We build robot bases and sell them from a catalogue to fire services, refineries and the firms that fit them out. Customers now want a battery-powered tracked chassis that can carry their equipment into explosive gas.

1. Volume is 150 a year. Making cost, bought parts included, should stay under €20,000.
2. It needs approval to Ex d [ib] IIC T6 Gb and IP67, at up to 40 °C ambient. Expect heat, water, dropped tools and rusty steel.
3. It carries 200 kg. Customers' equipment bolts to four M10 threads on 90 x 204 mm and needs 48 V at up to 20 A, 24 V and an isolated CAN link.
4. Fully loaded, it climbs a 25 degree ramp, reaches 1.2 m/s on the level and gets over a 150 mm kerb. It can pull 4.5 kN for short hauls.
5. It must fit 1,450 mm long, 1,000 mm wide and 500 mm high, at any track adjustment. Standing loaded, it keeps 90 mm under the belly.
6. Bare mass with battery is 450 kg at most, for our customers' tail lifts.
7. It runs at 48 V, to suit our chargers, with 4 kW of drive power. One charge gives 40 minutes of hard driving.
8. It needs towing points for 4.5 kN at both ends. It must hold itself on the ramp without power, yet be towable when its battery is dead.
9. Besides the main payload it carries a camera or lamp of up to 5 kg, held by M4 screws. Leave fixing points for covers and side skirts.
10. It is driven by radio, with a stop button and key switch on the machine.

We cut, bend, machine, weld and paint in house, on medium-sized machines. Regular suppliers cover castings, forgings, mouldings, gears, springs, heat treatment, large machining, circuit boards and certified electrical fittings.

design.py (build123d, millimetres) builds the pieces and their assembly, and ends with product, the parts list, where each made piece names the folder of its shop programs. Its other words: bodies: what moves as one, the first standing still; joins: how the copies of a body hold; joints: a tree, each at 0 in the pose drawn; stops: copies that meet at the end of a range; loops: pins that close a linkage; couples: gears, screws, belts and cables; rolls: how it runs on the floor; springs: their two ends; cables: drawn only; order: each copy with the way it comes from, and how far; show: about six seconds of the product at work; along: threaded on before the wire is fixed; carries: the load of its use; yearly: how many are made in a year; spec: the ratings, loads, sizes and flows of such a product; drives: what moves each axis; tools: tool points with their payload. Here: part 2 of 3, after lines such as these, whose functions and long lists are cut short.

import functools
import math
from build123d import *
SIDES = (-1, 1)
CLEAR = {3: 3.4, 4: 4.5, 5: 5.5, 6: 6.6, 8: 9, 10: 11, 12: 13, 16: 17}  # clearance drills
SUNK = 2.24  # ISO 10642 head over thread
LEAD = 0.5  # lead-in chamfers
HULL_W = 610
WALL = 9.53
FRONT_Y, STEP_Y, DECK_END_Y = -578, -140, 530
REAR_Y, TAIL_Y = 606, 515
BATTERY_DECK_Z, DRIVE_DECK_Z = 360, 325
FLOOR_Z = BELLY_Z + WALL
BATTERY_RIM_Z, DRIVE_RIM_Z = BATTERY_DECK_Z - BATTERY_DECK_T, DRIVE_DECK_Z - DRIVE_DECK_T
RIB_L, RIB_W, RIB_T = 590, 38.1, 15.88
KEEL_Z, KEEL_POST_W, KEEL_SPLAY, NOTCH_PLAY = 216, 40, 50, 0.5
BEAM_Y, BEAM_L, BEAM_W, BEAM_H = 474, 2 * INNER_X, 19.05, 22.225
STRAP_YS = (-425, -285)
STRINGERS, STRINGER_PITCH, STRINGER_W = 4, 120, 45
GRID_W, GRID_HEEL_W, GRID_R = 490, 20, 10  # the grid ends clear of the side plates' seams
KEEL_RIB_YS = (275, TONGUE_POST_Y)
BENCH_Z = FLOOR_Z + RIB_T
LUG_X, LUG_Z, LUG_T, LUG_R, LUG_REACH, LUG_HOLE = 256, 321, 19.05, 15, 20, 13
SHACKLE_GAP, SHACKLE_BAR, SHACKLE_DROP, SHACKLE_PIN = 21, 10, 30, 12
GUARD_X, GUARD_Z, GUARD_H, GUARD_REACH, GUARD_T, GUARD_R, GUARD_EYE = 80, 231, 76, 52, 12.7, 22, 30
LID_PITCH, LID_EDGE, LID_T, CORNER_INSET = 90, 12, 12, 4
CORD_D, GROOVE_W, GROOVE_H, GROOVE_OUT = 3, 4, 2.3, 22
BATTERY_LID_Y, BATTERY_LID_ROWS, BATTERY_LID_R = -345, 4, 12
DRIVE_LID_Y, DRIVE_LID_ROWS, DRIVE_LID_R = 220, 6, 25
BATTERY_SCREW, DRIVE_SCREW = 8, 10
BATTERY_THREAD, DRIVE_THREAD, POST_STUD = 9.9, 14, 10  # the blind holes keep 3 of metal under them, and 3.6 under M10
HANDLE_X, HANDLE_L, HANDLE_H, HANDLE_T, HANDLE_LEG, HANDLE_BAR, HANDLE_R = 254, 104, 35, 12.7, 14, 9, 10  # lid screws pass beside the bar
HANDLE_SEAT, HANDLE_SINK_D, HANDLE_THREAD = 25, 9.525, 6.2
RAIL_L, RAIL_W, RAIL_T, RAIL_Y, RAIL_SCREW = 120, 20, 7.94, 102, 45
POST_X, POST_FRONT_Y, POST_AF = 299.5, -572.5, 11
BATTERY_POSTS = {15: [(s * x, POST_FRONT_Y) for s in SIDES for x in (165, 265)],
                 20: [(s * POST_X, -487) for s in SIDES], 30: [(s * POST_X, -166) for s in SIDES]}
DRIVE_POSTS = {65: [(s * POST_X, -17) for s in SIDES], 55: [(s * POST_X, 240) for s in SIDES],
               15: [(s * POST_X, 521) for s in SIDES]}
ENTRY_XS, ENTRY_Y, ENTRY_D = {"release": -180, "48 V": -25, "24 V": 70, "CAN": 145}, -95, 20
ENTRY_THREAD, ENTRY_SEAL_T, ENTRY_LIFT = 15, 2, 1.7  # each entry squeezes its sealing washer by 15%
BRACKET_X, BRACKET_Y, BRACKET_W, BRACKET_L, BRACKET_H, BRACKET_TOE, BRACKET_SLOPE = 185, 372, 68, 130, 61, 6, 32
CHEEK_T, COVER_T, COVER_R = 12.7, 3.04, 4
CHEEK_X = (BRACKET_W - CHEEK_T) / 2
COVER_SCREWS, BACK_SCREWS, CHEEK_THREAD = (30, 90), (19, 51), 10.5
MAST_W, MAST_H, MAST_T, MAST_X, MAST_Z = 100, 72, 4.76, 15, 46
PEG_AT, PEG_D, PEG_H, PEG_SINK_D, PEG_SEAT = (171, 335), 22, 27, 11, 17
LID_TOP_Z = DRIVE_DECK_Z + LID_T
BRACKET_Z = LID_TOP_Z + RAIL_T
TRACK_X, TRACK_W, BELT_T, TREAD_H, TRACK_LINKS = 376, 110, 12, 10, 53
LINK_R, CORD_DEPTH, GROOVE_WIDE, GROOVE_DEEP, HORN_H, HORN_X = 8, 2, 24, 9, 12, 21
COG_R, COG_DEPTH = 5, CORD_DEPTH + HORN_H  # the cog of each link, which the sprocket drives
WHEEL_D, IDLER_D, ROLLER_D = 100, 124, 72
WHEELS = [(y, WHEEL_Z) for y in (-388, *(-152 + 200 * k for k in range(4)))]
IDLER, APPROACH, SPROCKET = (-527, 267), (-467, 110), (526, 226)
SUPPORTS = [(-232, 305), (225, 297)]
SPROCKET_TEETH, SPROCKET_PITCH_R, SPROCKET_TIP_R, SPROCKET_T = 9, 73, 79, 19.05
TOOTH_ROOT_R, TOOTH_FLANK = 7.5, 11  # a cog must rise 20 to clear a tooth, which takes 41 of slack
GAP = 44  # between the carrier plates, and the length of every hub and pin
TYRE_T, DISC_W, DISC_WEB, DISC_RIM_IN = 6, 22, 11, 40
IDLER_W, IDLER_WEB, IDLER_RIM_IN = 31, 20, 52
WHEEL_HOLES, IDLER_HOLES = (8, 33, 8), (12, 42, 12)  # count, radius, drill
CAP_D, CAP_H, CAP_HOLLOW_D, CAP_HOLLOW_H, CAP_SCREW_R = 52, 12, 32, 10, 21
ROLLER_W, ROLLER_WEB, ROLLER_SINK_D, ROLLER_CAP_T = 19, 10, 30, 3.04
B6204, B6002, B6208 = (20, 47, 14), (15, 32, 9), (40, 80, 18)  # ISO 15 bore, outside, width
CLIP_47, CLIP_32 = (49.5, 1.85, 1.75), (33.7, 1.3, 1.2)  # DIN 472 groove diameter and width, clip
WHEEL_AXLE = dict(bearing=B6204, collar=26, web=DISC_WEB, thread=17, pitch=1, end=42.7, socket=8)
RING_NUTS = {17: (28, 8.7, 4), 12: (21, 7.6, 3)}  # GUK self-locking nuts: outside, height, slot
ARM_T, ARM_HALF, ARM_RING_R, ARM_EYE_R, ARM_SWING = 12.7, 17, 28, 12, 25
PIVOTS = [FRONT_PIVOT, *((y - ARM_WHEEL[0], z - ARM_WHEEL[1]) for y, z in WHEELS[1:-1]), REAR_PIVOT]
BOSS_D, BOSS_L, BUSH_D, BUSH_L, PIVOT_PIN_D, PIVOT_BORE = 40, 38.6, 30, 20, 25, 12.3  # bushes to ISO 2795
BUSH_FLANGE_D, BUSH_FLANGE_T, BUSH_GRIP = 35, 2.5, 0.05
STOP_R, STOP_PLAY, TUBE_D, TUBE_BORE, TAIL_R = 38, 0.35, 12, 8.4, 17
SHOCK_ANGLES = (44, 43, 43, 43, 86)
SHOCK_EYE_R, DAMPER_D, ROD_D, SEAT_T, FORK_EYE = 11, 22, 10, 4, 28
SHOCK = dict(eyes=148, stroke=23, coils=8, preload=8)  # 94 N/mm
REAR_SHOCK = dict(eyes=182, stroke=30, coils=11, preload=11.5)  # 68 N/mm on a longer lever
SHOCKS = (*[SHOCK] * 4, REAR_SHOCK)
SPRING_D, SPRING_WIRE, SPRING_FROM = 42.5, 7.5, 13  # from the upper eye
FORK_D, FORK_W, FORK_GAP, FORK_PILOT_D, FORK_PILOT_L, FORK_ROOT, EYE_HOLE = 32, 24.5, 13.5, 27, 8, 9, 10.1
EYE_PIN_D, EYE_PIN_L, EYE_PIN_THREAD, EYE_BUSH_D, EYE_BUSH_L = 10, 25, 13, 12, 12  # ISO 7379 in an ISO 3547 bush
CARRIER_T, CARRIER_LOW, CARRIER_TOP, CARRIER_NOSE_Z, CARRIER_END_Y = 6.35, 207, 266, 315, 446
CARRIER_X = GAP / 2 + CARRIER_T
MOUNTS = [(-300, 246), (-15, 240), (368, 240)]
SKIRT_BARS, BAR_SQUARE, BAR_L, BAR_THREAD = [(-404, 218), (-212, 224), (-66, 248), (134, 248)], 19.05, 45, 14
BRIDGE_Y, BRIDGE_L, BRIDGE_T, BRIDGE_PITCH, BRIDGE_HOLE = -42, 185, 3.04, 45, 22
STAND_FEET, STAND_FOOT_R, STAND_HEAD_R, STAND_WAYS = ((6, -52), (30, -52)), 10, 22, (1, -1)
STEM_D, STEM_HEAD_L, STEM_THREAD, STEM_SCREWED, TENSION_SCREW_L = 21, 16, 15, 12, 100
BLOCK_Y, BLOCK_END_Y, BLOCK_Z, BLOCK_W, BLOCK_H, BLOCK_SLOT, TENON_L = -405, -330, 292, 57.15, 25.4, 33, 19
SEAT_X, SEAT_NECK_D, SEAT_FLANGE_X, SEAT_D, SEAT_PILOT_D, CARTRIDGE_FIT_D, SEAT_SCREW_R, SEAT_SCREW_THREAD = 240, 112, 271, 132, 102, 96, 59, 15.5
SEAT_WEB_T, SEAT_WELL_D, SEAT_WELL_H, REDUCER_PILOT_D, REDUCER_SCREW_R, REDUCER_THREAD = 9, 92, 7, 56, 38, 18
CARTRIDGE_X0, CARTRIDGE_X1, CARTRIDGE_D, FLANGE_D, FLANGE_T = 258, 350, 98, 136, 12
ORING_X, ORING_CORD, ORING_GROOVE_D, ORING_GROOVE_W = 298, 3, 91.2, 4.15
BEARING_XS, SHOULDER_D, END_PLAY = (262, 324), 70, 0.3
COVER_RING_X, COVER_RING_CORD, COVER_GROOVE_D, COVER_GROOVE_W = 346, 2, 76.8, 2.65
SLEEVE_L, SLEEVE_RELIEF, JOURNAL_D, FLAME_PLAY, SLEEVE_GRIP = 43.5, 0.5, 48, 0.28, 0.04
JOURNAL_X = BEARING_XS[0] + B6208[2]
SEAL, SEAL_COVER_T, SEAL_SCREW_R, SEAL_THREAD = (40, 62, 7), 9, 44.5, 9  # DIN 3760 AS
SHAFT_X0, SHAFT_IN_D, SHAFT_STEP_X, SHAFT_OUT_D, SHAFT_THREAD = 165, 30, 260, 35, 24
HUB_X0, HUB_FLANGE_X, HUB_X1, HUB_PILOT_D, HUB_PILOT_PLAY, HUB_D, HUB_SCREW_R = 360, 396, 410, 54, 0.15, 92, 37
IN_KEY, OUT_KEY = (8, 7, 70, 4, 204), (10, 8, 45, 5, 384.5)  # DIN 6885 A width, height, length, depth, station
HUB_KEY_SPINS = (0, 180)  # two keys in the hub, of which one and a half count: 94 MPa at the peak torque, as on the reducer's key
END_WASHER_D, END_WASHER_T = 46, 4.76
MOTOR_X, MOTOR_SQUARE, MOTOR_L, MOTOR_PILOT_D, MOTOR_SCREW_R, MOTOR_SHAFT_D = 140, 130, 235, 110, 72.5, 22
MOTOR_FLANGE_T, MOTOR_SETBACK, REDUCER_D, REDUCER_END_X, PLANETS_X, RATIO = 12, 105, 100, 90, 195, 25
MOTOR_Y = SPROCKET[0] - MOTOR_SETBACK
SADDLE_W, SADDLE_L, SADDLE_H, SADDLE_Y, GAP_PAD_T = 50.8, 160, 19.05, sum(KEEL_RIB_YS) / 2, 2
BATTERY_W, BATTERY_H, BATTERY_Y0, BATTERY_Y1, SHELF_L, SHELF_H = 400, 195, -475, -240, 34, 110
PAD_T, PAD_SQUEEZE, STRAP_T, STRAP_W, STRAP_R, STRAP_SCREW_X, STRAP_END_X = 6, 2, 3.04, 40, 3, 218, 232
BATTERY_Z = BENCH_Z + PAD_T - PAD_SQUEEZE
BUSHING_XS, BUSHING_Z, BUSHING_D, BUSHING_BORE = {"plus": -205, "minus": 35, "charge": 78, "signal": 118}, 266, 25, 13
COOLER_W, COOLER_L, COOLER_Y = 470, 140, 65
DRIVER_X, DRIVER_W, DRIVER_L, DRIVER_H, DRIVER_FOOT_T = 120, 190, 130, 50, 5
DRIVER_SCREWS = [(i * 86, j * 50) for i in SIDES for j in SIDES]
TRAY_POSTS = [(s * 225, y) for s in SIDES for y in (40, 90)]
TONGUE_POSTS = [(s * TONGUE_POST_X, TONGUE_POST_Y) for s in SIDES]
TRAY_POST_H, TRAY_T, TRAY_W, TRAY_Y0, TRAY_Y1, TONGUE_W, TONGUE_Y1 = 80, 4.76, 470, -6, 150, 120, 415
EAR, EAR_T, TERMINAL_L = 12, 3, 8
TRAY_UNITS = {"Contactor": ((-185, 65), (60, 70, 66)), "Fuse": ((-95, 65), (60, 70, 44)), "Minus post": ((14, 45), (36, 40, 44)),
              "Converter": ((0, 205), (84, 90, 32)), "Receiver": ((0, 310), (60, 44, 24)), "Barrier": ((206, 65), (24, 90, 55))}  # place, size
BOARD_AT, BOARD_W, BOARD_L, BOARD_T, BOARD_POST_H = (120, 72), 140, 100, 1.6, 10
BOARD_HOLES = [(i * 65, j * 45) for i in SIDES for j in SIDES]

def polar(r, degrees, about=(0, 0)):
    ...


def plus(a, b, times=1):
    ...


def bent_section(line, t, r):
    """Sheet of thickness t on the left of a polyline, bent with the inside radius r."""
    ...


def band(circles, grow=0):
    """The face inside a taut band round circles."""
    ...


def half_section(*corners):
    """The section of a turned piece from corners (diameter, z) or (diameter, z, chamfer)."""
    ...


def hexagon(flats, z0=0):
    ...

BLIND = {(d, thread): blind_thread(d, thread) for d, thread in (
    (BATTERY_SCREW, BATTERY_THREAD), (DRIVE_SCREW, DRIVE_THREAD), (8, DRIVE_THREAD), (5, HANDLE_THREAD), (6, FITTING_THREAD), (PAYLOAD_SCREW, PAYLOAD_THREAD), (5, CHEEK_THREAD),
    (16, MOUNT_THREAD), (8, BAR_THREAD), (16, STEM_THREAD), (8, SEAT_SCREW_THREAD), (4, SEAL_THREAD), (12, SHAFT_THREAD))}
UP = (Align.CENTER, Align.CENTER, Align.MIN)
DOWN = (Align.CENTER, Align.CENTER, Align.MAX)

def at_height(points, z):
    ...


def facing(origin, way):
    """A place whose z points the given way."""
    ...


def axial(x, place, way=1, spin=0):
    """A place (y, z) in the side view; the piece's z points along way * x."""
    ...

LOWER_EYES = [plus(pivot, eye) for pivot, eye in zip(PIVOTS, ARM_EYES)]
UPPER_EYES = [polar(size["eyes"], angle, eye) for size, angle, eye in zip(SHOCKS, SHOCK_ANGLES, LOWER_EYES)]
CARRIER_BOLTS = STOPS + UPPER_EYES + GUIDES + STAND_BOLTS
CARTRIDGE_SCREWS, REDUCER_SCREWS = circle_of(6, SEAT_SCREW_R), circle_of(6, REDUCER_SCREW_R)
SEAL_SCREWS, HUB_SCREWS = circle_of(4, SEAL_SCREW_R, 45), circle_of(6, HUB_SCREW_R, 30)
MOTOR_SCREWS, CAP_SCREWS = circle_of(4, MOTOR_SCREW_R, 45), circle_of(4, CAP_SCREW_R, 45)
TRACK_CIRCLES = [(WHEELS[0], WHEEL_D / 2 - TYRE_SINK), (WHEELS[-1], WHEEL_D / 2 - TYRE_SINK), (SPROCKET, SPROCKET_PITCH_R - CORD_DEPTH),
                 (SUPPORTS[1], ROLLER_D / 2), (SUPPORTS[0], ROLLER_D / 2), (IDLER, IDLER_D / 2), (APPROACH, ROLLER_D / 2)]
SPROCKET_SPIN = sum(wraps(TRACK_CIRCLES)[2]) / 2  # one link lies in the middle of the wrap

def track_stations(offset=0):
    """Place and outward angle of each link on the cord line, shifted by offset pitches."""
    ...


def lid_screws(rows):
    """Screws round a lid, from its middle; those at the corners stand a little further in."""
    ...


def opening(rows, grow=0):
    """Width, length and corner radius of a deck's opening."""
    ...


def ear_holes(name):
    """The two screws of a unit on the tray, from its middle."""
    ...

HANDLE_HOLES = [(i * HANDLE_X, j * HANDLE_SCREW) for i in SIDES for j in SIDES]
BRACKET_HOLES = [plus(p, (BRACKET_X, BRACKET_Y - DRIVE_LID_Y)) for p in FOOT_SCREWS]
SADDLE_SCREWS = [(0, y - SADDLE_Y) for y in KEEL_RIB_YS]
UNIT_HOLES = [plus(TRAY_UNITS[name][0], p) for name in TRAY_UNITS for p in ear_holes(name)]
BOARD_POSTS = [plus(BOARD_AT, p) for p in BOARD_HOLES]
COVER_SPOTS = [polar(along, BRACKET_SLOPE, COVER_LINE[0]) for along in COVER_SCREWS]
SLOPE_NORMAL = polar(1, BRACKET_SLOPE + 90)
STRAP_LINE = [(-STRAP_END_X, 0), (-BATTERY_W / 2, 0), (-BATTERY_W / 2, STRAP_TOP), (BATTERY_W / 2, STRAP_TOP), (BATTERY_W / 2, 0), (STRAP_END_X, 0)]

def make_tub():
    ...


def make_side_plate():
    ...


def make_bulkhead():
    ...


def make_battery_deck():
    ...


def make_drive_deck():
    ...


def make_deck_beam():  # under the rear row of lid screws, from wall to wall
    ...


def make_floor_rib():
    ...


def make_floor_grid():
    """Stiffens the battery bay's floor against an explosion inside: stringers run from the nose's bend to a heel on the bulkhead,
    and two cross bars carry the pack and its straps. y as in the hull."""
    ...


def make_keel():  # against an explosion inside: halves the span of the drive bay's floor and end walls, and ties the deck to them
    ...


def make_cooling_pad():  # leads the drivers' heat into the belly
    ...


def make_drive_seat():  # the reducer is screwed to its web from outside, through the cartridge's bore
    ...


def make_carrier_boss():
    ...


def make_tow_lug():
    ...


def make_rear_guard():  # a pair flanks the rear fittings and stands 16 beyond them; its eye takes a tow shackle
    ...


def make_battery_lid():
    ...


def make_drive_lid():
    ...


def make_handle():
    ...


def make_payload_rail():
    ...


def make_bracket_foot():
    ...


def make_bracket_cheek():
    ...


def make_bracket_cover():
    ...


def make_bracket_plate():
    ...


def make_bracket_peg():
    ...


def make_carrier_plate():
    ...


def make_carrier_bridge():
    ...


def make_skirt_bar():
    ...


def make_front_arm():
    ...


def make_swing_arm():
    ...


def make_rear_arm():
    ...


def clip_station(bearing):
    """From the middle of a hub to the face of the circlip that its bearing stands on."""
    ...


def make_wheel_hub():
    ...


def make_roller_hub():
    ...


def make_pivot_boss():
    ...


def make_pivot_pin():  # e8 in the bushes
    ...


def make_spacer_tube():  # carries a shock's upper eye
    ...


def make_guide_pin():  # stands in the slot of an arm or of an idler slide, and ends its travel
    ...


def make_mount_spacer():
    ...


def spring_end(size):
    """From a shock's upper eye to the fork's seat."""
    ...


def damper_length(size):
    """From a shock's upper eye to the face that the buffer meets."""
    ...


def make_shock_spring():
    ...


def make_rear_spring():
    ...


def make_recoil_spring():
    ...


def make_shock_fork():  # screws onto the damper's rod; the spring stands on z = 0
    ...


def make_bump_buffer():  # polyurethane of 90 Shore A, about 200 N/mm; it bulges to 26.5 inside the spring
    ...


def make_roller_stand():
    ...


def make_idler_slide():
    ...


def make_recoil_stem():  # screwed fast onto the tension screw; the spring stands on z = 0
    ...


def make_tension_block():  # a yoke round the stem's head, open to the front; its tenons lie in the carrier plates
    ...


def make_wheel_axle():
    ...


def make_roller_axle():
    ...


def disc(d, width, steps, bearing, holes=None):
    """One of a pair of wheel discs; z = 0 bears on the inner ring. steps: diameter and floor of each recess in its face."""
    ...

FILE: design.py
def make_wheel_disc():
    return disc(WHEEL_D - 2 * TYRE_T, DISC_W, [(2 * DISC_RIM_IN, DISC_WEB)], B6204, WHEEL_HOLES)


def make_idler_disc():
    return disc(IDLER_D, IDLER_W, [(2 * IDLER_RIM_IN, IDLER_WEB), (CAP_HOLLOW_D + 2, DISC_WEB)], B6204, IDLER_HOLES)


def make_roller_disc():
    return disc(ROLLER_D, ROLLER_W, [(ROLLER_SINK_D, ROLLER_WEB)], B6002)


def make_tyre():
    with BuildPart() as tyre:
        with Locations((0, 0, 1 + LEAD)):
            Cylinder(WHEEL_D / 2, DISC_W - 1 - 2 * LEAD, align=UP)
        fillet(tyre.edges().filter_by(GeomType.CIRCLE), 2)
        Hole(WHEEL_D / 2 - TYRE_T)
    return tyre.part


def make_hub_cap():
    with BuildPart() as cap:
        revolve(half_section((0, CAP_HOLLOW_H), (CAP_HOLLOW_D, CAP_HOLLOW_H), (CAP_HOLLOW_D, 0), (CAP_D, 0), (CAP_D, CAP_H, LEAD), (0, CAP_H)))
        with Locations(*CAP_SCREWS):
            Hole(CLEAR[5] / 2)
    return cap.part


def make_roller_cap():
    with BuildPart() as cap:
        Cylinder(ROLLER_D / 2 - 1, ROLLER_CAP_T, align=UP)
        with Locations(*CAP_SCREWS):
            Hole(CLEAR[5] / 2)
    return cap.part


def make_track():
    """The endless track in the side view, its middle at z = 0."""
    tread = BELT_T - CORD_DEPTH
    with BuildPart() as lug:  # half a chevron; x runs along the track, z outward
        with BuildSketch(Plane.XY.offset(tread - 5)):
            Polygon((-20, -1), (12, -1), (14, 10), (8, 14), (21, TRACK_W / 2 - 0.5), (-1, TRACK_W / 2 - 0.5), (-15, 16), align=None)
        with BuildSketch(Plane.XY.offset(tread + TREAD_H)):
            Polygon((-14, 2), (6, 2), (7, 8), (1, 12), (17, TRACK_W / 2 - 1.5), (3, TRACK_W / 2 - 1.5), (-10, 15), align=None)
        loft(ruled=True)
    with BuildPart() as link:  # forged cross bar with a cog between two guide horns
        with BuildSketch(Plane.XZ):
            Polygon((-11, 3), (-4, -COG_DEPTH), (4, -COG_DEPTH), (11, 3), (0, LINK_R + 1), align=None)
        extrude(amount=HORN_X, both=True)
        Box(40, GROOVE_WIDE, 40, mode=Mode.SUBTRACT)
        extrude(Plane.XZ * band([((0, 0), LINK_R), ((0, COG_R - COG_DEPTH), COG_R)]), GROOVE_WIDE / 2 + 1, both=True)
    lugs = {0: lug.part, 0.5: mirror(lug.part, Plane.XZ)}
    along = lambda offset: [Plane((*p, 0), x_dir=(*polar(1, a + 90), 0), z_dir=(*polar(1, a), 0)).location for p, a in track_stations(offset)]
    with BuildPart() as track:
        extrude(band(TRACK_CIRCLES, BELT_T), TRACK_W / 2, both=True)
        for offset, shape in lugs.items():
            with Locations(*along(offset)):
                add(shape)
        Box(2 * TRACK_LINKS * 50, BELT_T, TRACK_W, align=(Align.CENTER, Align.MAX, Align.CENTER), mode=Mode.SUBTRACT)  # flattened by the floor
        extrude(band(TRACK_CIRCLES), TRACK_W, both=True, mode=Mode.SUBTRACT)
        extrude(band(TRACK_CIRCLES, GROOVE_DEEP), GROOVE_WIDE / 2 - 1, both=True, mode=Mode.SUBTRACT)
        with Locations(*along(0)):
            add(link.part)
    return track.part


# ---------------------------------------------------------------- drive line, z from the middle of the hull outward
def make_cartridge():
    wall, floor, bore = HULL_W / 2, BEARING_XS[0], B6208[1]
    fit, g0, g1 = CARTRIDGE_FIT_D - 0.05, ORING_X - ORING_GROOVE_W / 2, ORING_X + ORING_GROOVE_W / 2
    with BuildPart() as cartridge:
        revolve(half_section((SHOULDER_D, CARTRIDGE_X0, LEAD), (fit, CARTRIDGE_X0, 1), (fit, g0), (ORING_GROOVE_D, g0), (ORING_GROOVE_D, g1),
                             (fit, g1), (fit, wall), (FLANGE_D, wall, LEAD), (FLANGE_D, wall + FLANGE_T, LEAD), (CARTRIDGE_D, wall + FLANGE_T),
                             (CARTRIDGE_D, CARTRIDGE_X1, LEAD), (bore, CARTRIDGE_X1, 1), (bore, floor), (SHOULDER_D, floor)))
        with Locations(*at_height(CARTRIDGE_SCREWS, wall)):
            Hole(CLEAR[8] / 2, 2 * FLANGE_T)
        with Locations(*at_height(SEAL_SCREWS, CARTRIDGE_X1)):
            add(BLIND[4, SEAL_THREAD], mode=Mode.SUBTRACT)
    return cartridge.part


def make_flame_sleeve():  # pressed in onto the inboard bearing's outer ring; its bore is the flame path round the shaft
    d, face = B6208[1] + SLEEVE_GRIP, SLEEVE_L - SLEEVE_RELIEF
    with BuildPart() as sleeve:
        revolve(half_section((JOURNAL_D, SLEEVE_RELIEF), (SHOULDER_D, SLEEVE_RELIEF), (SHOULDER_D, 0), (d, 0, LEAD), (d, SLEEVE_L, LEAD),
                             (SHOULDER_D, SLEEVE_L), (SHOULDER_D, face), (JOURNAL_D, face)))
    return sleeve.part


def make_seal_cover():
    nose, fit = BEARING_XS[1] + B6208[2] + END_PLAY - CARTRIDGE_X1, B6208[1] - 0.05
    g0, g1 = (COVER_RING_X + way * COVER_GROOVE_W / 2 - CARTRIDGE_X1 for way in SIDES)
    with BuildPart() as cover:
        revolve(half_section((SEAL[1] - 6, 0), (SHOULDER_D, 0), (SHOULDER_D, nose), (fit, nose, LEAD),
                             (fit, g0), (COVER_GROOVE_D, g0), (COVER_GROOVE_D, g1), (fit, g1), (fit, 0),
                             (CARTRIDGE_D, 0), (CARTRIDGE_D, SEAL_COVER_T, LEAD), (SEAL[1], SEAL_COVER_T, LEAD),
                             (SEAL[1], SEAL_COVER_T - SEAL[2]), (SEAL[1] - 6, SEAL_COVER_T - SEAL[2])))
        with Locations(*SEAL_SCREWS):
            Hole(CLEAR[4] / 2)
    return cover.part


def make_output_shaft():
    seat, inner, journal, outer = B6208[0] + 0.01, SHAFT_IN_D - 0.02, JOURNAL_D - FLAME_PLAY, SHAFT_OUT_D - 0.02
    end = HUB_X1 - 1
    with BuildPart() as shaft:
        revolve(half_section((0, SHAFT_X0), (inner, SHAFT_X0, 1), (inner, SHAFT_STEP_X), (seat, SHAFT_STEP_X, 1), (seat, JOURNAL_X),
                             (journal, JOURNAL_X, LEAD), (journal, BEARING_XS[1], LEAD), (seat, BEARING_XS[1]),
                             (seat, HUB_X0, LEAD), (outer, HUB_X0), (outer, end, 1), (0, end)))
        for d, (width, _, length, depth, station), spin in ((SHAFT_IN_D, IN_KEY, 0), *((SHAFT_OUT_D, OUT_KEY, spin) for spin in HUB_KEY_SPINS)):
            with BuildSketch(Plane.YZ.rotated((0, 0, spin)).offset(d / 2 - depth)):
                with Locations((0, station)):
                    SlotOverall(length, width, rotation=90)
            extrude(amount=depth, mode=Mode.SUBTRACT)
        with Locations((0, 0, end)):
            add(BLIND[12, SHAFT_THREAD], mode=Mode.SUBTRACT)
    return shaft.part


def keyway_top(d, key):
    """From the axis to the floor of a hub's keyway, DIN 6885."""
    return d / 2 - key[3] + key[1] + 0.3


def make_sprocket_hub():
    face, pilot = TRACK_X + SPROCKET_T / 2, HUB_PILOT_D - HUB_PILOT_PLAY
    with BuildPart() as boss:
        revolve(half_section((SHAFT_OUT_D, HUB_X0, LEAD), (pilot, HUB_X0, 1), (pilot, face), (HUB_D, face),
                             (HUB_D, HUB_FLANGE_X, 1), (HUB_PILOT_D, HUB_FLANGE_X), (HUB_PILOT_D, HUB_X1, 1), (SHAFT_OUT_D, HUB_X1, LEAD)))
        with Locations((0, 0, HUB_X0)):
            Box(2 * keyway_top(SHAFT_OUT_D, OUT_KEY), OUT_KEY[0], HUB_X1 - HUB_X0, align=UP, mode=Mode.SUBTRACT)
        with Locations(*at_height(HUB_SCREWS, face)):
            Hole(CLEAR[8] / 2, SPROCKET_T)
    return boss.part


def make_sprocket():
    root, reach = SPROCKET_PITCH_R - COG_DEPTH + TOOTH_ROOT_R, 2 * COG_DEPTH
    gap = band([((root, 0), TOOTH_ROOT_R), ((root + reach, 0), TOOTH_ROOT_R + reach * math.sin(math.radians(TOOTH_FLANK)))])
    with BuildPart() as wheel:
        with BuildSketch() as teeth:
            Circle(SPROCKET_TIP_R)
            with PolarLocations(0, SPROCKET_TEETH):
                add(gap, mode=Mode.SUBTRACT)
            fillet(teeth.vertices().filter_by(lambda v: math.hypot(v.X, v.Y) > SPROCKET_TIP_R - 0.01 and v.Y != 0), 4)
        extrude(amount=SPROCKET_T)
        Hole(HUB_PILOT_D / 2)
        with Locations(*HUB_SCREWS):
            Hole(8 / 2)
    return wheel.part


def make_end_washer():
    with BuildPart() as washer:
        Cylinder(END_WASHER_D / 2, END_WASHER_T, align=UP)
        Hole(CLEAR[12] / 2)
    return washer.part


def make_motor_saddle():  # the gear motor slides to its seat on it, and gives its heat through it to the floor
    with BuildPart() as saddle:
        Box(SADDLE_W, SADDLE_L, SADDLE_H, align=DOWN)
        with Locations(*SADDLE_SCREWS):
            CounterSinkHole(CLEAR[6] / 2, SUNK * 6 / 2, counter_sink_angle=90)
    return saddle.part


# ---------------------------------------------------------------- what carries the electrics
def make_battery_strap():
    with BuildPart() as strap:
        extrude(Plane.XZ * bent_section(STRAP_LINE, STRAP_T, STRAP_R), STRAP_W / 2, both=True)
        with GridLocations(2 * STRAP_SCREW_X, 0, 2, 1):
            Hole(CLEAR[8] / 2)
    return strap.part


def make_battery_pad():
    with BuildPart() as pad:
        Box(BATTERY_W - 20, RIB_W - 2, PAD_T, align=UP)
    return pad.part


def make_tray():
    with BuildPart() as tray:
        with BuildSketch() as outline:
            with Locations((0, TRAY_Y0)):
                Rectangle(TRAY_W, TRAY_Y1 - TRAY_Y0, align=(Align.CENTER, Align.MIN))
                Rectangle(TONGUE_W, TONGUE_Y1 - TRAY_Y0, align=(Align.CENTER, Align.MIN))
            fillet(outline.vertices(), 12)
        extrude(amount=-TRAY_T)
        for spots, d in ((TRAY_POSTS + TONGUE_POSTS, CLEAR[6]), (UNIT_HOLES, 4), (BOARD_POSTS, 3)):
            with Locations(*spots):
                Hole(d / 2)
    return tray.part


def make_controller_board():
    with BuildPart() as board:
        Box(BOARD_W, BOARD_L, BOARD_T, align=UP)
        with Locations(*BOARD_HOLES):
            Hole(3.2 / 2)
    return board.part


# ---------------------------------------------------------------- bought parts
CAP_HEAD = {3: (5.5, 2.5), 4: (7, 3), 5: (8.5, 4), 6: (10, 5), 8: (13, 6), 10: (16, 8), 12: (18, 10)}  # ISO 4762 head, key
SPANNER = {8: 13, 12: 18, 16: 24}
ENTRY_FLATS = {20: 24, 25: 30}


def make_cap_screw(d, length):
    head, key = CAP_HEAD[d]
    with BuildPart() as screw:
        revolve(half_section((0, -length), (d, -length, min(0.6, 0.12 * d)), (d, 0), (head, 0), (head, d, d / 10), (0, d)))
        extrude(hexagon(key, d), -0.55 * d, mode=Mode.SUBTRACT)
    return screw.part


def make_sunk_screw(d, length):
    with BuildPart() as screw:
        revolve(half_section((0, -length), (d, -length, 0.6), (d, (1 - SUNK) * d / 2), (SUNK * d, 0), (0, 0)))
        extrude(hexagon(2 * d / 3), -0.4 * d, mode=Mode.SUBTRACT)
    return screw.part


def make_gap_pad():
    with BuildPart() as pad:
        Box(SADDLE_W - 2, SADDLE_L - 10, GAP_PAD_T, align=UP)
    return pad.part


def make_hex_bolt(d, length):
    with BuildPart() as bolt:
        revolve(half_section((0, -length), (d, -length, 0.6), (d, 0), (0, 0)))
        extrude(hexagon(SPANNER[d]), 0.625 * d)
    return bolt.part


def make_thin_nut(d):
    with BuildPart() as nut:
        extrude(hexagon(SPANNER[d]), d / 2)
        Hole(d / 2)
    return nut.part


def make_ring_nut(d):
    outside, high, slot = RING_NUTS[d]
    with BuildPart() as nut:
        revolve(half_section((d, 0), (outside, 0, LEAD), (outside, high, 2), (d, high)))
        with PolarLocations(outside / 2, 4):
            Box(slot, slot, high, align=UP, mode=Mode.SUBTRACT)
    return nut.part


def make_shoulder_screw():
    shank, tip = EYE_PIN_D - 0.03, -EYE_PIN_L - EYE_PIN_THREAD
    with BuildPart() as screw:
        revolve(half_section((0, tip), (8, tip, 0.6), (8, -EYE_PIN_L), (shank, -EYE_PIN_L), (shank, 0), (16, 0), (16, 7, 0.8), (0, 7)))
        extrude(hexagon(5, 7), -4, mode=Mode.SUBTRACT)
    return screw.part


def make_lock_nut(d):
    high = {8: 6.8, 12: 10.8}[d]
    with BuildPart() as nut:
        extrude(hexagon(SPANNER[d]), high)
        with Locations((0, 0, high)):
            Cone(0.47 * SPANNER[d], 0.4 * SPANNER[d], 0.3 * d, align=UP)
        Hole(d / 2)
    return nut.part


def make_ring(bore, d, width):
    with BuildPart() as ring:
        Cylinder(d / 2, width, align=UP)
        Hole(bore / 2)
    return ring.part


def make_bearing(bearing):
    """Inner ring with its row of balls, and outer ring with its seals."""
    bore, d, width = bearing
    land, row, ball = bore + 0.32 * (d - bore), (bore + d) / 4, 0.15 * (d - bore)
    with BuildPart() as inner:
        add(make_ring(bore, land, width))
        with Locations((0, 0, width / 2)):
            Torus(row, ball)
    with BuildPart() as outer:
        add(make_ring(land + 0.6, d, width))
        with Locations((0, 0, width / 2)):
            Torus(row, ball + 0.05, mode=Mode.SUBTRACT)
    return inner.part, outer.part


def make_circlip(bearing, clip):
    with BuildPart() as ring:
        Cylinder(clip[0] / 2, clip[2], align=DOWN)
        Hole(0.43 * bearing[1])
        Box(clip[0], clip[0] / 4, 10, align=(Align.MIN, Align.CENTER, Align.CENTER), mode=Mode.SUBTRACT)
    return ring.part


def make_pivot_bush():
    end, d = BUSH_FLANGE_T - BUSH_L, BUSH_D + BUSH_GRIP
    with BuildPart() as bush:
        revolve(half_section((PIVOT_PIN_D, BUSH_FLANGE_T), (PIVOT_PIN_D, end), (d, end, LEAD), (d, 0), (BUSH_FLANGE_D, 0), (BUSH_FLANGE_D, BUSH_FLANGE_T)))
    return bush.part


def make_key(key):
    with BuildPart() as bar:
        with BuildSketch(Plane.YZ):
            SlotOverall(key[2], key[0], rotation=90)
        extrude(amount=key[1])
    return bar.part


def make_o_ring(bore, cord):
    with BuildPart() as ring:
        Torus((bore + cord) / 2, cord / 2)
    return ring.part


def make_lid_cord(rows):
    with BuildPart() as cord:
        with BuildSketch():
            RectangleRounded(*opening(rows, GROOVE_OUT + CORD_D / 2))
            RectangleRounded(*opening(rows, GROOVE_OUT - CORD_D / 2), mode=Mode.SUBTRACT)
        extrude(amount=CORD_D)
        fillet(cord.edges().filter_by(Plane.XY), CORD_D / 2 - 0.1)
    return cord.part


def make_standoff(d, flats, high, stud):
    with BuildPart() as post:
        extrude(hexagon(flats), high)
        Cylinder(d / 2, stud, align=DOWN)
        with Locations((0, 0, high)):
            Cylinder(d / 2, min(2 * d + 1, high - 3), align=DOWN, mode=Mode.SUBTRACT)
    return post.part


def make_shackle():
    x = (SHACKLE_GAP + SHACKLE_BAR) / 2
    with BuildPart() as bow:
        with BuildSketch(Plane.XY.offset(-SHACKLE_DROP)):
            with Locations((x, 0)):
                Circle(SHACKLE_BAR / 2 - 0.2)
        revolve(axis=Axis((0, 0, -SHACKLE_DROP), (0, 1, 0)), revolution_arc=180)
        with GridLocations(2 * x, 0, 2, 1):
            Cylinder(SHACKLE_BAR / 2 - 0.2, SHACKLE_DROP, align=DOWN)
            Cylinder(SHACKLE_PIN, SHACKLE_BAR, rotation=(0, 90, 0))
        Cylinder(SHACKLE_PIN / 2, 4 * x, rotation=(0, 90, 0), mode=Mode.SUBTRACT)
    return bow.part


def make_shackle_pin():
    with BuildPart() as pin:
        Cylinder(SHACKLE_PIN / 2, SHACKLE_GAP + 2 * SHACKLE_BAR, align=DOWN)
        Cylinder(9, 3, align=UP)
        Box(14, 5, 10, align=UP)
    return pin.part


def make_damper(size):
    """The shock's body: upper eye at the origin, along x; z points at the lower eye."""
    seat, end = SPRING_FROM - SEAT_T, damper_length(size)
    with BuildPart() as damper:
        revolve(half_section((0, 0), (18, 0), (18, seat), (SPRING_D, seat), (SPRING_D, SPRING_FROM), (FORK_PILOT_D, SPRING_FROM),
                             (FORK_PILOT_D, SPRING_FROM + 6, 1), (DAMPER_D, SPRING_FROM + 6), (DAMPER_D, end, 1), (ROD_D + 0.1, end),
                             (ROD_D + 0.1, end - 8), (DAMPER_D - 5, end - 8), (DAMPER_D - 5, SPRING_FROM), (0, SPRING_FROM)))
        Cylinder(SHOCK_EYE_R, 2 * SHOCK_EYE_R, rotation=(0, 90, 0))
        Cylinder(TUBE_D / 2 + 2, GAP - 0.4, rotation=(0, 90, 0))
        Cylinder(TUBE_D / 2 + 0.05, GAP, rotation=(0, 90, 0), mode=Mode.SUBTRACT)
    return damper.part


def make_damper_rod(size):
    piston, tip = damper_length(size) - 17, spring_end(size) + FORK_ROOT - 1
    with BuildPart() as rod:
        revolve(half_section((0, piston), (DAMPER_D - 5.1, piston), (DAMPER_D - 5.1, piston + 7), (ROD_D, piston + 7), (ROD_D, tip, LEAD), (0, tip)))
    return rod.part


def make_reducer_case():
    """z along the output, from the middle of the hull; the input comes in along x."""
    with BuildPart() as case:
        revolve(half_section((0, REDUCER_END_X), (REDUCER_D, REDUCER_END_X, 4), (REDUCER_D, SEAT_X, 1), (REDUCER_PILOT_D - 0.04, SEAT_X),
                             (REDUCER_PILOT_D - 0.04, SEAT_X + 6, 1), (0, SEAT_X + 6)))
        face = Plane.YZ.offset(-MOTOR_SETBACK).shift_origin((-MOTOR_SETBACK, 0, MOTOR_X))
        with BuildSketch(face):
            RectangleRounded(MOTOR_SQUARE, MOTOR_SQUARE, 8)
        extrude(amount=22)
        with Locations(face):
            Cylinder(35, MOTOR_SETBACK, align=UP)
            Cylinder(MOTOR_PILOT_D / 2, 6, align=UP, mode=Mode.SUBTRACT)
            Cylinder(20.1, MOTOR_SETBACK, align=UP, mode=Mode.SUBTRACT)
            with Locations((0, 0, 36)):
                Cylinder(27.1, 14.2, mode=Mode.SUBTRACT)
            with Locations(*MOTOR_SCREWS):
                Cylinder(8 / 2, 18, align=UP, mode=Mode.SUBTRACT)
        with Locations((0, 0, REDUCER_END_X + 15)):
            Cylinder(23.1, SEAT_X, align=UP, mode=Mode.SUBTRACT)
        with Locations((0, 0, PLANETS_X)):
            Cylinder(40.1, 30.2, mode=Mode.SUBTRACT)
        with Locations(*at_height(REDUCER_SCREWS, SEAT_X)):
            Cylinder(8 / 2, REDUCER_THREAD, align=DOWN, mode=Mode.SUBTRACT)
    return case.part


def make_reducer_output():
    with BuildPart() as sleeve:
        revolve(half_section((0, REDUCER_END_X + 15.1), (46, REDUCER_END_X + 15.1), (46, SEAT_X + 4), (SHAFT_IN_D, SEAT_X + 4, 1),
                             (SHAFT_IN_D, SHAFT_X0 - 3), (0, SHAFT_X0 - 3)))
        with Locations((0, 0, PLANETS_X - 15)):
            add(make_ring(42, 80, 30))  # planet carrier
        with Locations((0, 0, SHAFT_X0)):
            Box(keyway_top(SHAFT_IN_D, IN_KEY), IN_KEY[0], SEAT_X, align=(Align.MIN, Align.CENTER, Align.MIN), mode=Mode.SUBTRACT)
    return sleeve.part


def make_reducer_input():
    """z from the motor's flange into the reducer."""
    with BuildPart() as sleeve:
        revolve(half_section((MOTOR_SHAFT_D, 8, LEAD), (40, 8), (40, MOTOR_SETBACK - 23.5), (0, MOTOR_SETBACK - 23.5), (0, 58), (MOTOR_SHAFT_D, 58)))
        with Locations((0, 0, 29)):
            add(make_ring(35, 54, 14))  # its bearing
        Box(MOTOR_SHAFT_D / 2 + 2.8, 6, 58, align=(Align.MIN, Align.CENTER, Align.MIN), mode=Mode.SUBTRACT)
    return sleeve.part


MOTOR_PLUGS = {"power": (38, -69, 15), "encoder": (-36, -64, 8), "brake": (0, 70, 7)}  # across, up, radius
MOTOR_PLUG_Z = 42 - MOTOR_L


def make_motor_case():
    """Flange face at z = 0; stator, brake and encoder lie below it."""
    with BuildPart() as case:
        with BuildSketch():
            RectangleRounded(MOTOR_SQUARE, MOTOR_SQUARE, 8)
        extrude(amount=-MOTOR_FLANGE_T)
        with BuildSketch() as body:
            Rectangle(MOTOR_SQUARE, MOTOR_SQUARE)
            chamfer(body.vertices(), 40)
        extrude(amount=25 - MOTOR_L)
        Cylinder(45, MOTOR_L, align=DOWN)
        Cylinder(MOTOR_PILOT_D / 2 - 0.02, 5, align=UP)
        for x, y, r in MOTOR_PLUGS.values():
            with Locations((x, y, MOTOR_PLUG_Z)):
                Cylinder(r, 28, align=UP)
        with Locations((0, 0, 30 - MOTOR_L)):
            Cylinder(34.5, MOTOR_L - 50, align=UP, mode=Mode.SUBTRACT)
            Cylinder(12.55, MOTOR_L, align=UP, mode=Mode.SUBTRACT)
        with Locations(*MOTOR_SCREWS):
            Hole(CLEAR[8] / 2, MOTOR_FLANGE_T + 1)
    return case.part


def make_motor_rotor():
    with BuildPart() as rotor:
        revolve(half_section((0, 30.1 - MOTOR_L), (68, 30.1 - MOTOR_L), (68, -20.1), (25, -20.1), (25, 7), (MOTOR_SHAFT_D, 7),
                             (MOTOR_SHAFT_D, 55, LEAD), (0, 55)))
        with Locations((0, 0, 12)):
            Box(MOTOR_SHAFT_D / 2 + 2.5, 6, 40, align=(Align.MIN, Align.CENTER, Align.MIN))  # key 6 x 6
    return rotor.part


# The pack's leads end in keyed plugs, which go sideways into two socket boxes on its shelf; the first box has the service plug on top
SOCKET_BOXES, SOCKET_Y, PLUG_L = {"power": (-75, 40, 40), "small": (178, 24, 62)}, BATTERY_Y1 + SHELF_L / 2, 22  # x, width, height
BATTERY_PLUGS = {"plus": ("power", -1, 272, 12), "minus": ("power", 1, 272, 12), "charge": ("small", -1, 300, 10),
                 "signal": ("small", -1, 270, 7)}  # box, side, z, radius

def make_battery():
    """z = 0 is its underside, y as in the hull; its feet lie in the floor grid's front windows, and the ribs on its top flank the straps."""
    with BuildPart() as pack:
        with BuildSketch(Plane.XZ.offset(-BATTERY_Y0)):
            with Locations((0, BATTERY_H / 2)):
                RectangleRounded(BATTERY_W, BATTERY_H, 8)
        extrude(amount=BATTERY_Y0 - BATTERY_Y1)
        with Locations((0, BATTERY_Y1, 0)):
            Box(BATTERY_W - 16, SHELF_L, SHELF_H, align=(Align.CENTER, Align.MIN, Align.MIN))
        with Locations(*[(0, y + s * (STRAP_W / 2 + 3.2), BATTERY_H) for y in STRAP_YS for s in SIDES]):
            Box(BATTERY_W - 40, 6, 4, align=UP)
        for x, wide, high in SOCKET_BOXES.values():
            with Locations((x, SOCKET_Y, SHELF_H)):
                Box(wide, SHELF_L, high, align=UP)
        for box, way, z, r in BATTERY_PLUGS.values():
            x, wide, _ = SOCKET_BOXES[box]
            with Locations(facing((x + way * wide / 2, SOCKET_Y, z - BATTERY_Z), (way, 0, 0))):
                Cylinder(r, PLUG_L, align=UP)
        x, wide, high = SOCKET_BOXES["power"]
        with Locations((x, SOCKET_Y, SHELF_H + high)):
            Box(wide - 6, SHELF_L / 2, 36, align=UP)
        with Locations((x, SOCKET_Y, SHELF_H + high + 14)):
            Box(wide - 16, SHELF_L / 2, 16, align=UP, mode=Mode.SUBTRACT)
        with Locations(*[(s * BATTERY_W / 2, sum(STRAP_YS) / 2, BATTERY_H - 30) for s in SIDES]):
            Box(36, 90, 28, mode=Mode.SUBTRACT)  # grips
        with Locations((0, sum(STRAP_YS) / 2)):
            with GridLocations(STRINGER_PITCH, 0, STRINGERS - 1, 1):
                Box(STRINGER_PITCH - STRINGER_W - 2 * GRID_R, STRAP_YS[1] - STRAP_YS[0] - RIB_W - 2 * NOTCH_PLAY, 12, align=DOWN)
    return pack.part


DRIVER_PLUGS = {"plus": (-45, -1, 7), "minus": (-15, -1, 7), "control": (45, -1, 5), "power": (-36, 1, 15), "encoder": (36, 1, 7)}  # across, end, radius


def make_driver():
    with BuildPart() as driver:
        Box(DRIVER_W, DRIVER_L, DRIVER_FOOT_T, align=UP)
        Box(DRIVER_W - 36, DRIVER_L, DRIVER_H, align=UP)
        fillet(driver.edges().filter_by(Axis.Y).group_by(Axis.Z)[-1], 5)
        for x, end, r in DRIVER_PLUGS.values():
            with Locations(facing((x, end * DRIVER_L / 2, DRIVER_H / 2), (0, end, 0))):
                Cylinder(r, TERMINAL_L, align=UP)
        with Locations(*DRIVER_SCREWS):
            Hole(CLEAR[6] / 2)
    return driver.part


UNIT_PLUGS = {"Contactor": {"in": (-15, -1, 40, 9), "out": (0, 1, 30, 9), "tap": (20, 1, 10, 4), "coil": (18, 1, 55, 4)},
              "Fuse": {"in": (0, 1, 30, 9), "left": (-19, -1, 28, 7), "right": (0, -1, 28, 7), "payload": (20, -1, 34, 4)},
              "Minus post": {"in": (8, -1, 32, 9), "left": (-9, -1, 12, 7), "right": (9, -1, 12, 7), "payload": (-11, -1, 34, 4), "tap": (0, 1, 20, 4)},
              "Converter": {"plus": (-32, -1, 20, 4), "minus": (-18, -1, 20, 4), "out": (25, -1, 20, 4)},
              "Receiver": {"out": (22, -1, 16, 4), "aerial": (22, 1, 16, 4)},
              "Barrier": {"board": (-8, 1, 42, 4), "payload": (-8, -1, 42, 4)}}  # across, end, height, radius


def make_tray_unit(name):
    """A boxed unit with two ears and its terminals."""
    size = TRAY_UNITS[name][1]
    with BuildPart() as unit:
        Box(*size, align=UP)
        fillet(unit.edges().filter_by(Axis.Y).group_by(Axis.Z)[-1], 3)
        with Locations(*ear_holes(name)):
            Box(EAR + 0.2, EAR + 0.2, EAR_T, align=UP)
            Hole(CLEAR[4] / 2)
        for x, end, z, r in UNIT_PLUGS[name].values():
            with Locations(facing((x, end * size[1] / 2, z), (0, end, 0))):
                Cylinder(r, TERMINAL_L, align=UP)
    return unit.part


ENTRY_BACK = {"Stop button": 50, "Antenna": 25, "Key switch": 50, "Charge socket": 40, "Payload socket": 30, "Bushing": 22}


def make_entry(name, d, thread, *head, bore=0):
    """A fitting that screws into a wall: hexagon on z = 0, head as (diameter, height) steps above, body behind the thread."""
    with BuildPart() as fitting:
        Cylinder(d / 2, thread, align=DOWN)
        Cylinder(d / 2 - 2, ENTRY_BACK[name], align=DOWN)
        extrude(hexagon(ENTRY_FLATS[d]), 6)
        z = 6
        for diameter, high in head:
            with Locations((0, 0, z)):
                Cylinder(diameter / 2, high, align=UP)
            z += high
        fillet(fitting.edges().group_by(Axis.Z)[-1], 2)
        if bore:
            Hole(bore / 2)
    return fitting.part


# ---------------------------------------------------------------- where things stand
STATIONS = [(s, k) for s in SIDES for k in range(5)]
ROAD_WHEELS = [(s, WHEELS[k]) for s, k in STATIONS]
WHEEL_SETS = ROAD_WHEELS + [(s, IDLER) for s in SIDES]
ROLLER_SETS = [(s, APPROACH) for s in SIDES] + [(s, place) for s in SIDES for place in SUPPORTS]
CAP_SPIN = 27  # from one wheel to the next
LIDS = ((BATTERY_LID_Y, BATTERY_DECK_Z, BATTERY_LID_ROWS), (DRIVE_LID_Y, DRIVE_DECK_Z, DRIVE_LID_ROWS))
POSTS = {high: [(x, y, z) for posts, z in ((BATTERY_POSTS, BATTERY_DECK_Z), (DRIVE_POSTS, DRIVE_DECK_Z)) for x, y in posts.get(high, [])]
         for high in (15, 20, 30, 55, 65)}


def gear(side, place, out=0):
    """A place in a track's middle plane, moved outward by out; z points outward."""
    return axial(side * (TRACK_X + out), place, side)


def plate_at(x, place=(0, 0), t=0):
    """A plate of thickness t, drawn in the side view, with its middle at x."""
    return axial(x - t / 2, place)


def twins(sets, out):
    """Both ends of each axle, out from the track's middle."""
    return [axial(s * TRACK_X + way * out, place, way, CAP_SPIN * (n + 1)) for n, (s, place) in enumerate(sets) for way in SIDES]


def screws_on(places, spots):
    return [place * Pos(x, y) for place in places for x, y in spots]


def drive(side, x=0, turning=False):
    return axial(side * x, SPROCKET, side, side * SPROCKET_SPIN * turning)


def motor(side, z=0):
    return Plane((side * MOTOR_X, MOTOR_Y + z, SPROCKET[1]), x_dir=(-1, 0, 0), z_dir=(0, 1, 0)).location


def shock(side, k, z=0):
    return Plane((side * TRACK_X, *UPPER_EYES[k]), x_dir=(1, 0, 0), z_dir=(0, *polar(-1, SHOCK_ANGLES[k]))).location * Pos(0, 0, z)


def adjuster(side, y):
    return facing((side * TRACK_X, y, BLOCK_Z), (0, 1, 0))


def rear_wall(x, z, out=0):
    return facing((x, REAR_Y + out, z), (0, 1, 0))


if __name__ == "__main__":
    screw = functools.cache(make_cap_screw)
    side_plate, floor_rib, drive_seat, carrier_boss, tow_lug = make_side_plate(), make_floor_rib(), make_drive_seat(), make_carrier_boss(), make_tow_lug()
    handle, rail, cheek, shackle, shackle_pin = make_handle(), make_payload_rail(), make_bracket_cheek(), make_shackle(), make_shackle_pin()
    post = {high: make_standoff(6, POST_AF, high, POST_STUD) for high in (*POSTS, TRAY_POST_H)}
    carrier_plate, bridge, skirt_bar, mount_spacer = make_carrier_plate(), make_carrier_bridge(), make_skirt_bar(), make_mount_spacer()
    front_arm, swing_arm, rear_arm, pivot_boss, pivot_bush = make_front_arm(), make_swing_arm(), make_rear_arm(), make_pivot_boss(), make_pivot_bush()
    pivot_pin, spacer_tube, guide_pin, rear_guard = make_pivot_pin(), make_spacer_tube(), make_guide_pin(), make_rear_guard()
    recoil_spring, recoil_stem, saddle, gap_pad, saddle_screw = make_recoil_spring(), make_recoil_stem(), make_motor_saddle(), make_gap_pad(), make_sunk_screw(6, 30)
    bump_buffer, eye_pin, eye_bush = make_bump_buffer(), make_shoulder_screw(), make_ring(EYE_PIN_D + 0.02, EYE_BUSH_D + BUSH_GRIP, EYE_BUSH_L)
    damper, damper_rod, spring, fork = make_damper(SHOCK), make_damper_rod(SHOCK), make_shock_spring(), make_shock_fork()
    rear_damper, rear_rod, rear_spring = make_damper(REAR_SHOCK), make_damper_rod(REAR_SHOCK), make_rear_spring()
    wheel_hub, roller_hub, roller_stand, idler_slide, tension_block = make_wheel_hub(), make_roller_hub(), make_roller_stand(), make_idler_slide(), make_tension_block()
    wheel_axle, roller_axle, wheel_disc, idler_disc, roller_disc = make_wheel_axle(), make_roller_axle(), make_wheel_disc(), make_idler_disc(), make_roller_disc()
    tyre, hub_cap, roller_cap, track = make_tyre(), make_hub_cap(), make_roller_cap(), make_track()
    inner, outer = {}, {}
    for size in (B6204, B6002, B6208):
        inner[size], outer[size] = make_bearing(size)
    wheel_clip, roller_clip = make_circlip(B6204, CLIP_47), make_circlip(B6002, CLIP_32)
    thin_nut, lock_nut, ring_nut = make_thin_nut(16), {d: make_lock_nut(d) for d in (8, 12)}, {d: make_ring_nut(d) for d in RING_NUTS}
    mount_bolt, mount_washer, tension_screw, shaft_screw = make_hex_bolt(16, 80), make_ring(17, 30, 3), make_hex_bolt(16, TENSION_SCREW_L), make_hex_bolt(12, 25)
    cartridge, flame_sleeve, seal_cover, output_shaft = make_cartridge(), make_flame_sleeve(), make_seal_cover(), make_output_shaft()
    sprocket_hub, sprocket, end_washer = make_sprocket_hub(), make_sprocket(), make_end_washer()
    shaft_seal = make_ring(SEAL[0] - 0.6, SEAL[1] + 0.3, SEAL[2])  # free sizes of lip and rubber case
    o_ring, cover_ring = make_o_ring(ORING_GROOVE_D, ORING_CORD), make_o_ring(COVER_GROOVE_D, COVER_RING_CORD)
    entry_seal = {d: make_ring(d, flats, ENTRY_SEAL_T) for d, flats in ENTRY_FLATS.items()}
    reducer_key, hub_key = make_key(IN_KEY), make_key(OUT_KEY)
    reducer_case, reducer_output, reducer_input = make_reducer_case(), make_reducer_output(), make_reducer_input()
    motor_case, motor_rotor, driver, strap, battery_pad = make_motor_case(), make_motor_rotor(), make_driver(), make_battery_strap(), make_battery_pad()
    board_post = make_standoff(3, 5.5, BOARD_POST_H, 5)
    bushing, payload_socket = make_entry("Bushing", BUSHING_D, WALL, (22, 10), bore=BUSHING_BORE), make_entry("Payload socket", ENTRY_D, ENTRY_THREAD, (22, 10))
    cap_seats = twins(ROAD_WHEELS, GAP / 2 + DISC_WEB) + twins(WHEEL_SETS, GAP / 2 + IDLER_WEB)[2 * len(ROAD_WHEELS):]
    bracket = Pos(BRACKET_X, BRACKET_Y, BRACKET_Z)

    assembly = Compound(children=[
        Location() * make_tub(),  # Tub-1
        *[plate_at(s * (HULL_W - WALL) / 2, t=WALL) * side_plate for s in SIDES],  # Side plate
        Location((0, STEP_Y, FLOOR_Z), (90, 0, 0)) * make_bulkhead(),  # Bulkhead-1
        Pos(0, BATTERY_LID_Y, BATTERY_DECK_Z) * make_battery_deck(),  # Battery deck-1
        Pos(0, DRIVE_LID_Y, DRIVE_DECK_Z) * make_drive_deck(),  # Drive deck-1
        Pos(0, BEAM_Y, DRIVE_RIM_Z) * make_deck_beam(),  # Deck beam-1
        *[Pos(0, y, BENCH_Z) * floor_rib for y in KEEL_RIB_YS],  # Floor rib
        Pos(0, 0, BENCH_Z) * make_floor_grid(),  # Floor grid-1
        Pos(0, COOLER_Y, BENCH_Z) * make_cooling_pad(),  # Cooling pad-1
        plate_at(0, t=RIB_T) * make_keel(),  # Keel-1
        *[drive(s, SEAT_X) * drive_seat for s in SIDES],  # Drive seat
        *[axial(s * HULL_W / 2, p, s) * carrier_boss for s in SIDES for p in MOUNTS],  # Carrier boss
        *[plate_at(s * LUG_X, (FRONT_Y - LUG_REACH, LUG_Z), LUG_T) * tow_lug for s in SIDES],  # Tow lug
        *[plate_at(s * GUARD_X, (REAR_Y, GUARD_Z), GUARD_T) * rear_guard for s in SIDES],  # Rear guard
        *[Location((s * LUG_X, FRONT_Y - LUG_REACH, LUG_Z), (0, 0, 90 - 90 * s)) * shackle for s in SIDES],  # Shackle
        *[axial(s * (LUG_X - SHACKLE_GAP / 2 - SHACKLE_BAR), (FRONT_Y - LUG_REACH, LUG_Z), -s) * shackle_pin for s in SIDES],  # Shackle pin

        Pos(0, BATTERY_LID_Y, BATTERY_DECK_Z) * make_battery_lid(),  # Battery lid-1
        Pos(0, DRIVE_LID_Y, DRIVE_DECK_Z) * make_drive_lid(),  # Drive lid-1
        Pos(0, BATTERY_LID_Y, BATTERY_DECK_Z - GROOVE_H) * make_lid_cord(BATTERY_LID_ROWS),  # Battery lid cord-1
        Pos(0, DRIVE_LID_Y, DRIVE_DECK_Z - GROOVE_H) * make_lid_cord(DRIVE_LID_ROWS),  # Drive lid cord-1
        *[Pos(x, BATTERY_LID_Y + y, BATTERY_DECK_Z + LID_T) * screw(BATTERY_SCREW, 20) for x, y in lid_screws(BATTERY_LID_ROWS)],  # Lid screw
        *[Pos(x, DRIVE_LID_Y + y, LID_TOP_Z) * screw(DRIVE_SCREW, 25) for x, y in lid_screws(DRIVE_LID_ROWS)],  # Drive lid screw
        *[plate_at(s * HANDLE_X, (y, z + LID_T), HANDLE_T) * handle for y, z, _ in LIDS for s in SIDES],  # Handle
        *[Pos(x, y0 + y, z + LID_T + HANDLE_SEAT) * screw(5, 30) for y0, z, _ in LIDS for x, y in HANDLE_HOLES],  # Handle screw
        *[Pos(0, DRIVE_LID_Y + j * RAIL_Y, LID_TOP_Z) * rail for j in SIDES],  # Payload rail
        *[Pos(x, DRIVE_LID_Y + y, BRACKET_Z) * screw(6, 16) for x, y in BRACKET_HOLES],  # Fitting screw
        bracket * Pos(0, 0, -RAIL_T) * make_bracket_foot(),  # Bracket foot-1
        *[bracket * plate_at(s * CHEEK_X, t=CHEEK_T) * cheek for s in SIDES],  # Bracket cheek
        bracket * make_bracket_cover(),  # Bracket cover-1
        bracket * Location((0, BRACKET_L + MAST_T, 0), (90, 0, 0)) * make_bracket_plate(),  # Bracket plate-1
        *[bracket * facing((s * CHEEK_X, *plus(p, SLOPE_NORMAL, COVER_T)), (0, *SLOPE_NORMAL)) * screw(5, 12) for s in SIDES for p in COVER_SPOTS],  # Bracket screw
        *[bracket * facing((s * CHEEK_X, BRACKET_L + MAST_T, v), (0, 1, 0)) * screw(5, 12) for s in SIDES for v in BACK_SCREWS],  # Bracket screw
        Pos(*PEG_AT, LID_TOP_Z) * make_bracket_peg(),  # Bracket peg-1
        Pos(*PEG_AT, LID_TOP_Z + PEG_SEAT) * screw(6, 25),  # Peg screw-1
        *[Pos(p) * post[15] for p in POSTS[15]],  # Cover post 15
        *[Pos(p) * post[20] for p in POSTS[20]],  # Cover post 20
        *[Pos(p) * post[30] for p in POSTS[30]],  # Cover post 30
        *[Pos(p) * post[55] for p in POSTS[55]],  # Cover post 55
        *[Pos(p) * post[65] for p in POSTS[65]],  # Cover post 65

        *[plate_at(s * (TRACK_X + way * (GAP + CARRIER_T) / 2), t=CARRIER_T) * carrier_plate for s in SIDES for way in (1, -1)],  # Carrier plate
        *[Pos(s * TRACK_X, BRIDGE_Y, CARRIER_TOP) * bridge for s in SIDES],  # Carrier bridge
        *[gear(s, p, CARRIER_X) * skirt_bar for s in SIDES for p in SKIRT_BARS],  # Skirt bar
        *[gear(s, p) * mount_spacer for s in SIDES for p in MOUNTS],  # Mount spacer
        *[gear(s, p, CARRIER_X) * mount_washer for s in SIDES for p in MOUNTS],  # Mount washer
        *[gear(s, p, CARRIER_X + 3) * mount_bolt for s in SIDES for p in MOUNTS],  # Mount bolt
        *[gear(s, p, CARRIER_X) * screw(8, 70) for s in SIDES for p in CARRIER_BOLTS],  # Carrier bolt
        *[axial(s * (TRACK_X - CARRIER_X), p, -s) * lock_nut[8] for s in SIDES for p in CARRIER_BOLTS],  # Carrier nut
        *[gear(s, PIVOTS[k], CARRIER_X) * screw(12, 80) for s, k in STATIONS],  # Pivot bolt
        *[axial(s * (TRACK_X - CARRIER_X), PIVOTS[k], -s) * lock_nut[12] for s, k in STATIONS],  # Pivot nut
        *[gear(s, PIVOTS[k]) * pivot_pin for s, k in STATIONS],  # Pivot pin
        *[gear(s, UPPER_EYES[k]) * spacer_tube for s, k in STATIONS],  # Spacer tube
        *[plate_at(s * TRACK_X, PIVOTS[0], ARM_T) * front_arm for s in SIDES],  # Front arm
        *[plate_at(s * TRACK_X, p, ARM_T) * swing_arm for s in SIDES for p in PIVOTS[1:4]],  # Swing arm
        *[plate_at(s * TRACK_X, PIVOTS[4], ARM_T) * rear_arm for s in SIDES],  # Rear arm
        *[gear(s, PIVOTS[k]) * pivot_boss for s, k in STATIONS],  # Pivot boss
        *[p * pivot_bush for p in twins([(s, PIVOTS[k]) for s, k in STATIONS], BOSS_L / 2)],  # Pivot bush
        *[shock(s, k) * damper for s, k in STATIONS if k < 4],  # Damper
        *[shock(s, 4) * rear_damper for s in SIDES],  # Rear damper
        *[shock(s, k) * damper_rod for s, k in STATIONS if k < 4],  # Damper rod
        *[shock(s, 4) * rear_rod for s in SIDES],  # Rear damper rod
        *[shock(s, k, SPRING_FROM) * spring for s, k in STATIONS if k < 4],  # Shock spring
        *[shock(s, 4, SPRING_FROM) * rear_spring for s in SIDES],  # Rear spring
        *[shock(s, k, spring_end(SHOCKS[k])) * fork for s, k in STATIONS],  # Shock fork
        *[shock(s, k, spring_end(SHOCKS[k]) - FORK_PILOT_L) * bump_buffer for s, k in STATIONS],  # Bump buffer
        *[gear(s, LOWER_EYES[k], -EYE_BUSH_L / 2) * eye_bush for s, k in STATIONS],  # Eye bush
        *[gear(s, LOWER_EYES[k], FORK_W / 2) * eye_pin for s, k in STATIONS],  # Fork bolt
        *[axial(s * (TRACK_X + FORK_W / 2 - EYE_PIN_L), LOWER_EYES[k], -s) * lock_nut[8] for s, k in STATIONS],  # Fork nut

        *[gear(s, p) * wheel_hub for s, p in ROAD_WHEELS],  # Wheel hub
        *[p * wheel_clip for p in twins(WHEEL_SETS, clip_station(B6204))],  # Wheel circlip
        *[p * outer[B6204] for p in twins(WHEEL_SETS, clip_station(B6204))],  # Wheel outer ring
        *[p * inner[B6204] for p in twins(WHEEL_SETS, clip_station(B6204))],  # Wheel inner ring
        *[gear(s, p) * wheel_axle for s, p in WHEEL_SETS],  # Wheel axle
        *[p * wheel_disc for p in twins(ROAD_WHEELS, GAP / 2)],  # Wheel disc
        *[p * tyre for p in twins(ROAD_WHEELS, GAP / 2)],  # Tyre
        *[p * idler_disc for p in twins(WHEEL_SETS, GAP / 2)[2 * len(ROAD_WHEELS):]],  # Idler disc
        *[p * ring_nut[WHEEL_AXLE["thread"]] for p in twins(WHEEL_SETS, GAP / 2 + DISC_WEB)],  # Wheel nut
        *[p * hub_cap for p in cap_seats],  # Hub cap
        *[p * screw(5, 20) for p in screws_on([seat * Pos(0, 0, CAP_H) for seat in cap_seats], CAP_SCREWS)],  # Cap screw
        *[gear(s, APPROACH) * roller_hub for s in SIDES],  # Roller hub
        *[plate_at(s * TRACK_X, p) * Rot(0, 90 - 90 * way, 0) * roller_stand for s in SIDES for p, way in zip(SUPPORTS, STAND_WAYS)],  # Roller stand
        *[p * roller_clip for p in twins(ROLLER_SETS, clip_station(B6002))],  # Roller circlip
        *[p * outer[B6002] for p in twins(ROLLER_SETS, clip_station(B6002))],  # Roller outer ring
        *[p * inner[B6002] for p in twins(ROLLER_SETS, clip_station(B6002))],  # Roller inner ring
        *[gear(s, p) * roller_axle for s, p in ROLLER_SETS],  # Roller axle
        *[p * roller_disc for p in twins(ROLLER_SETS, GAP / 2)],  # Roller disc
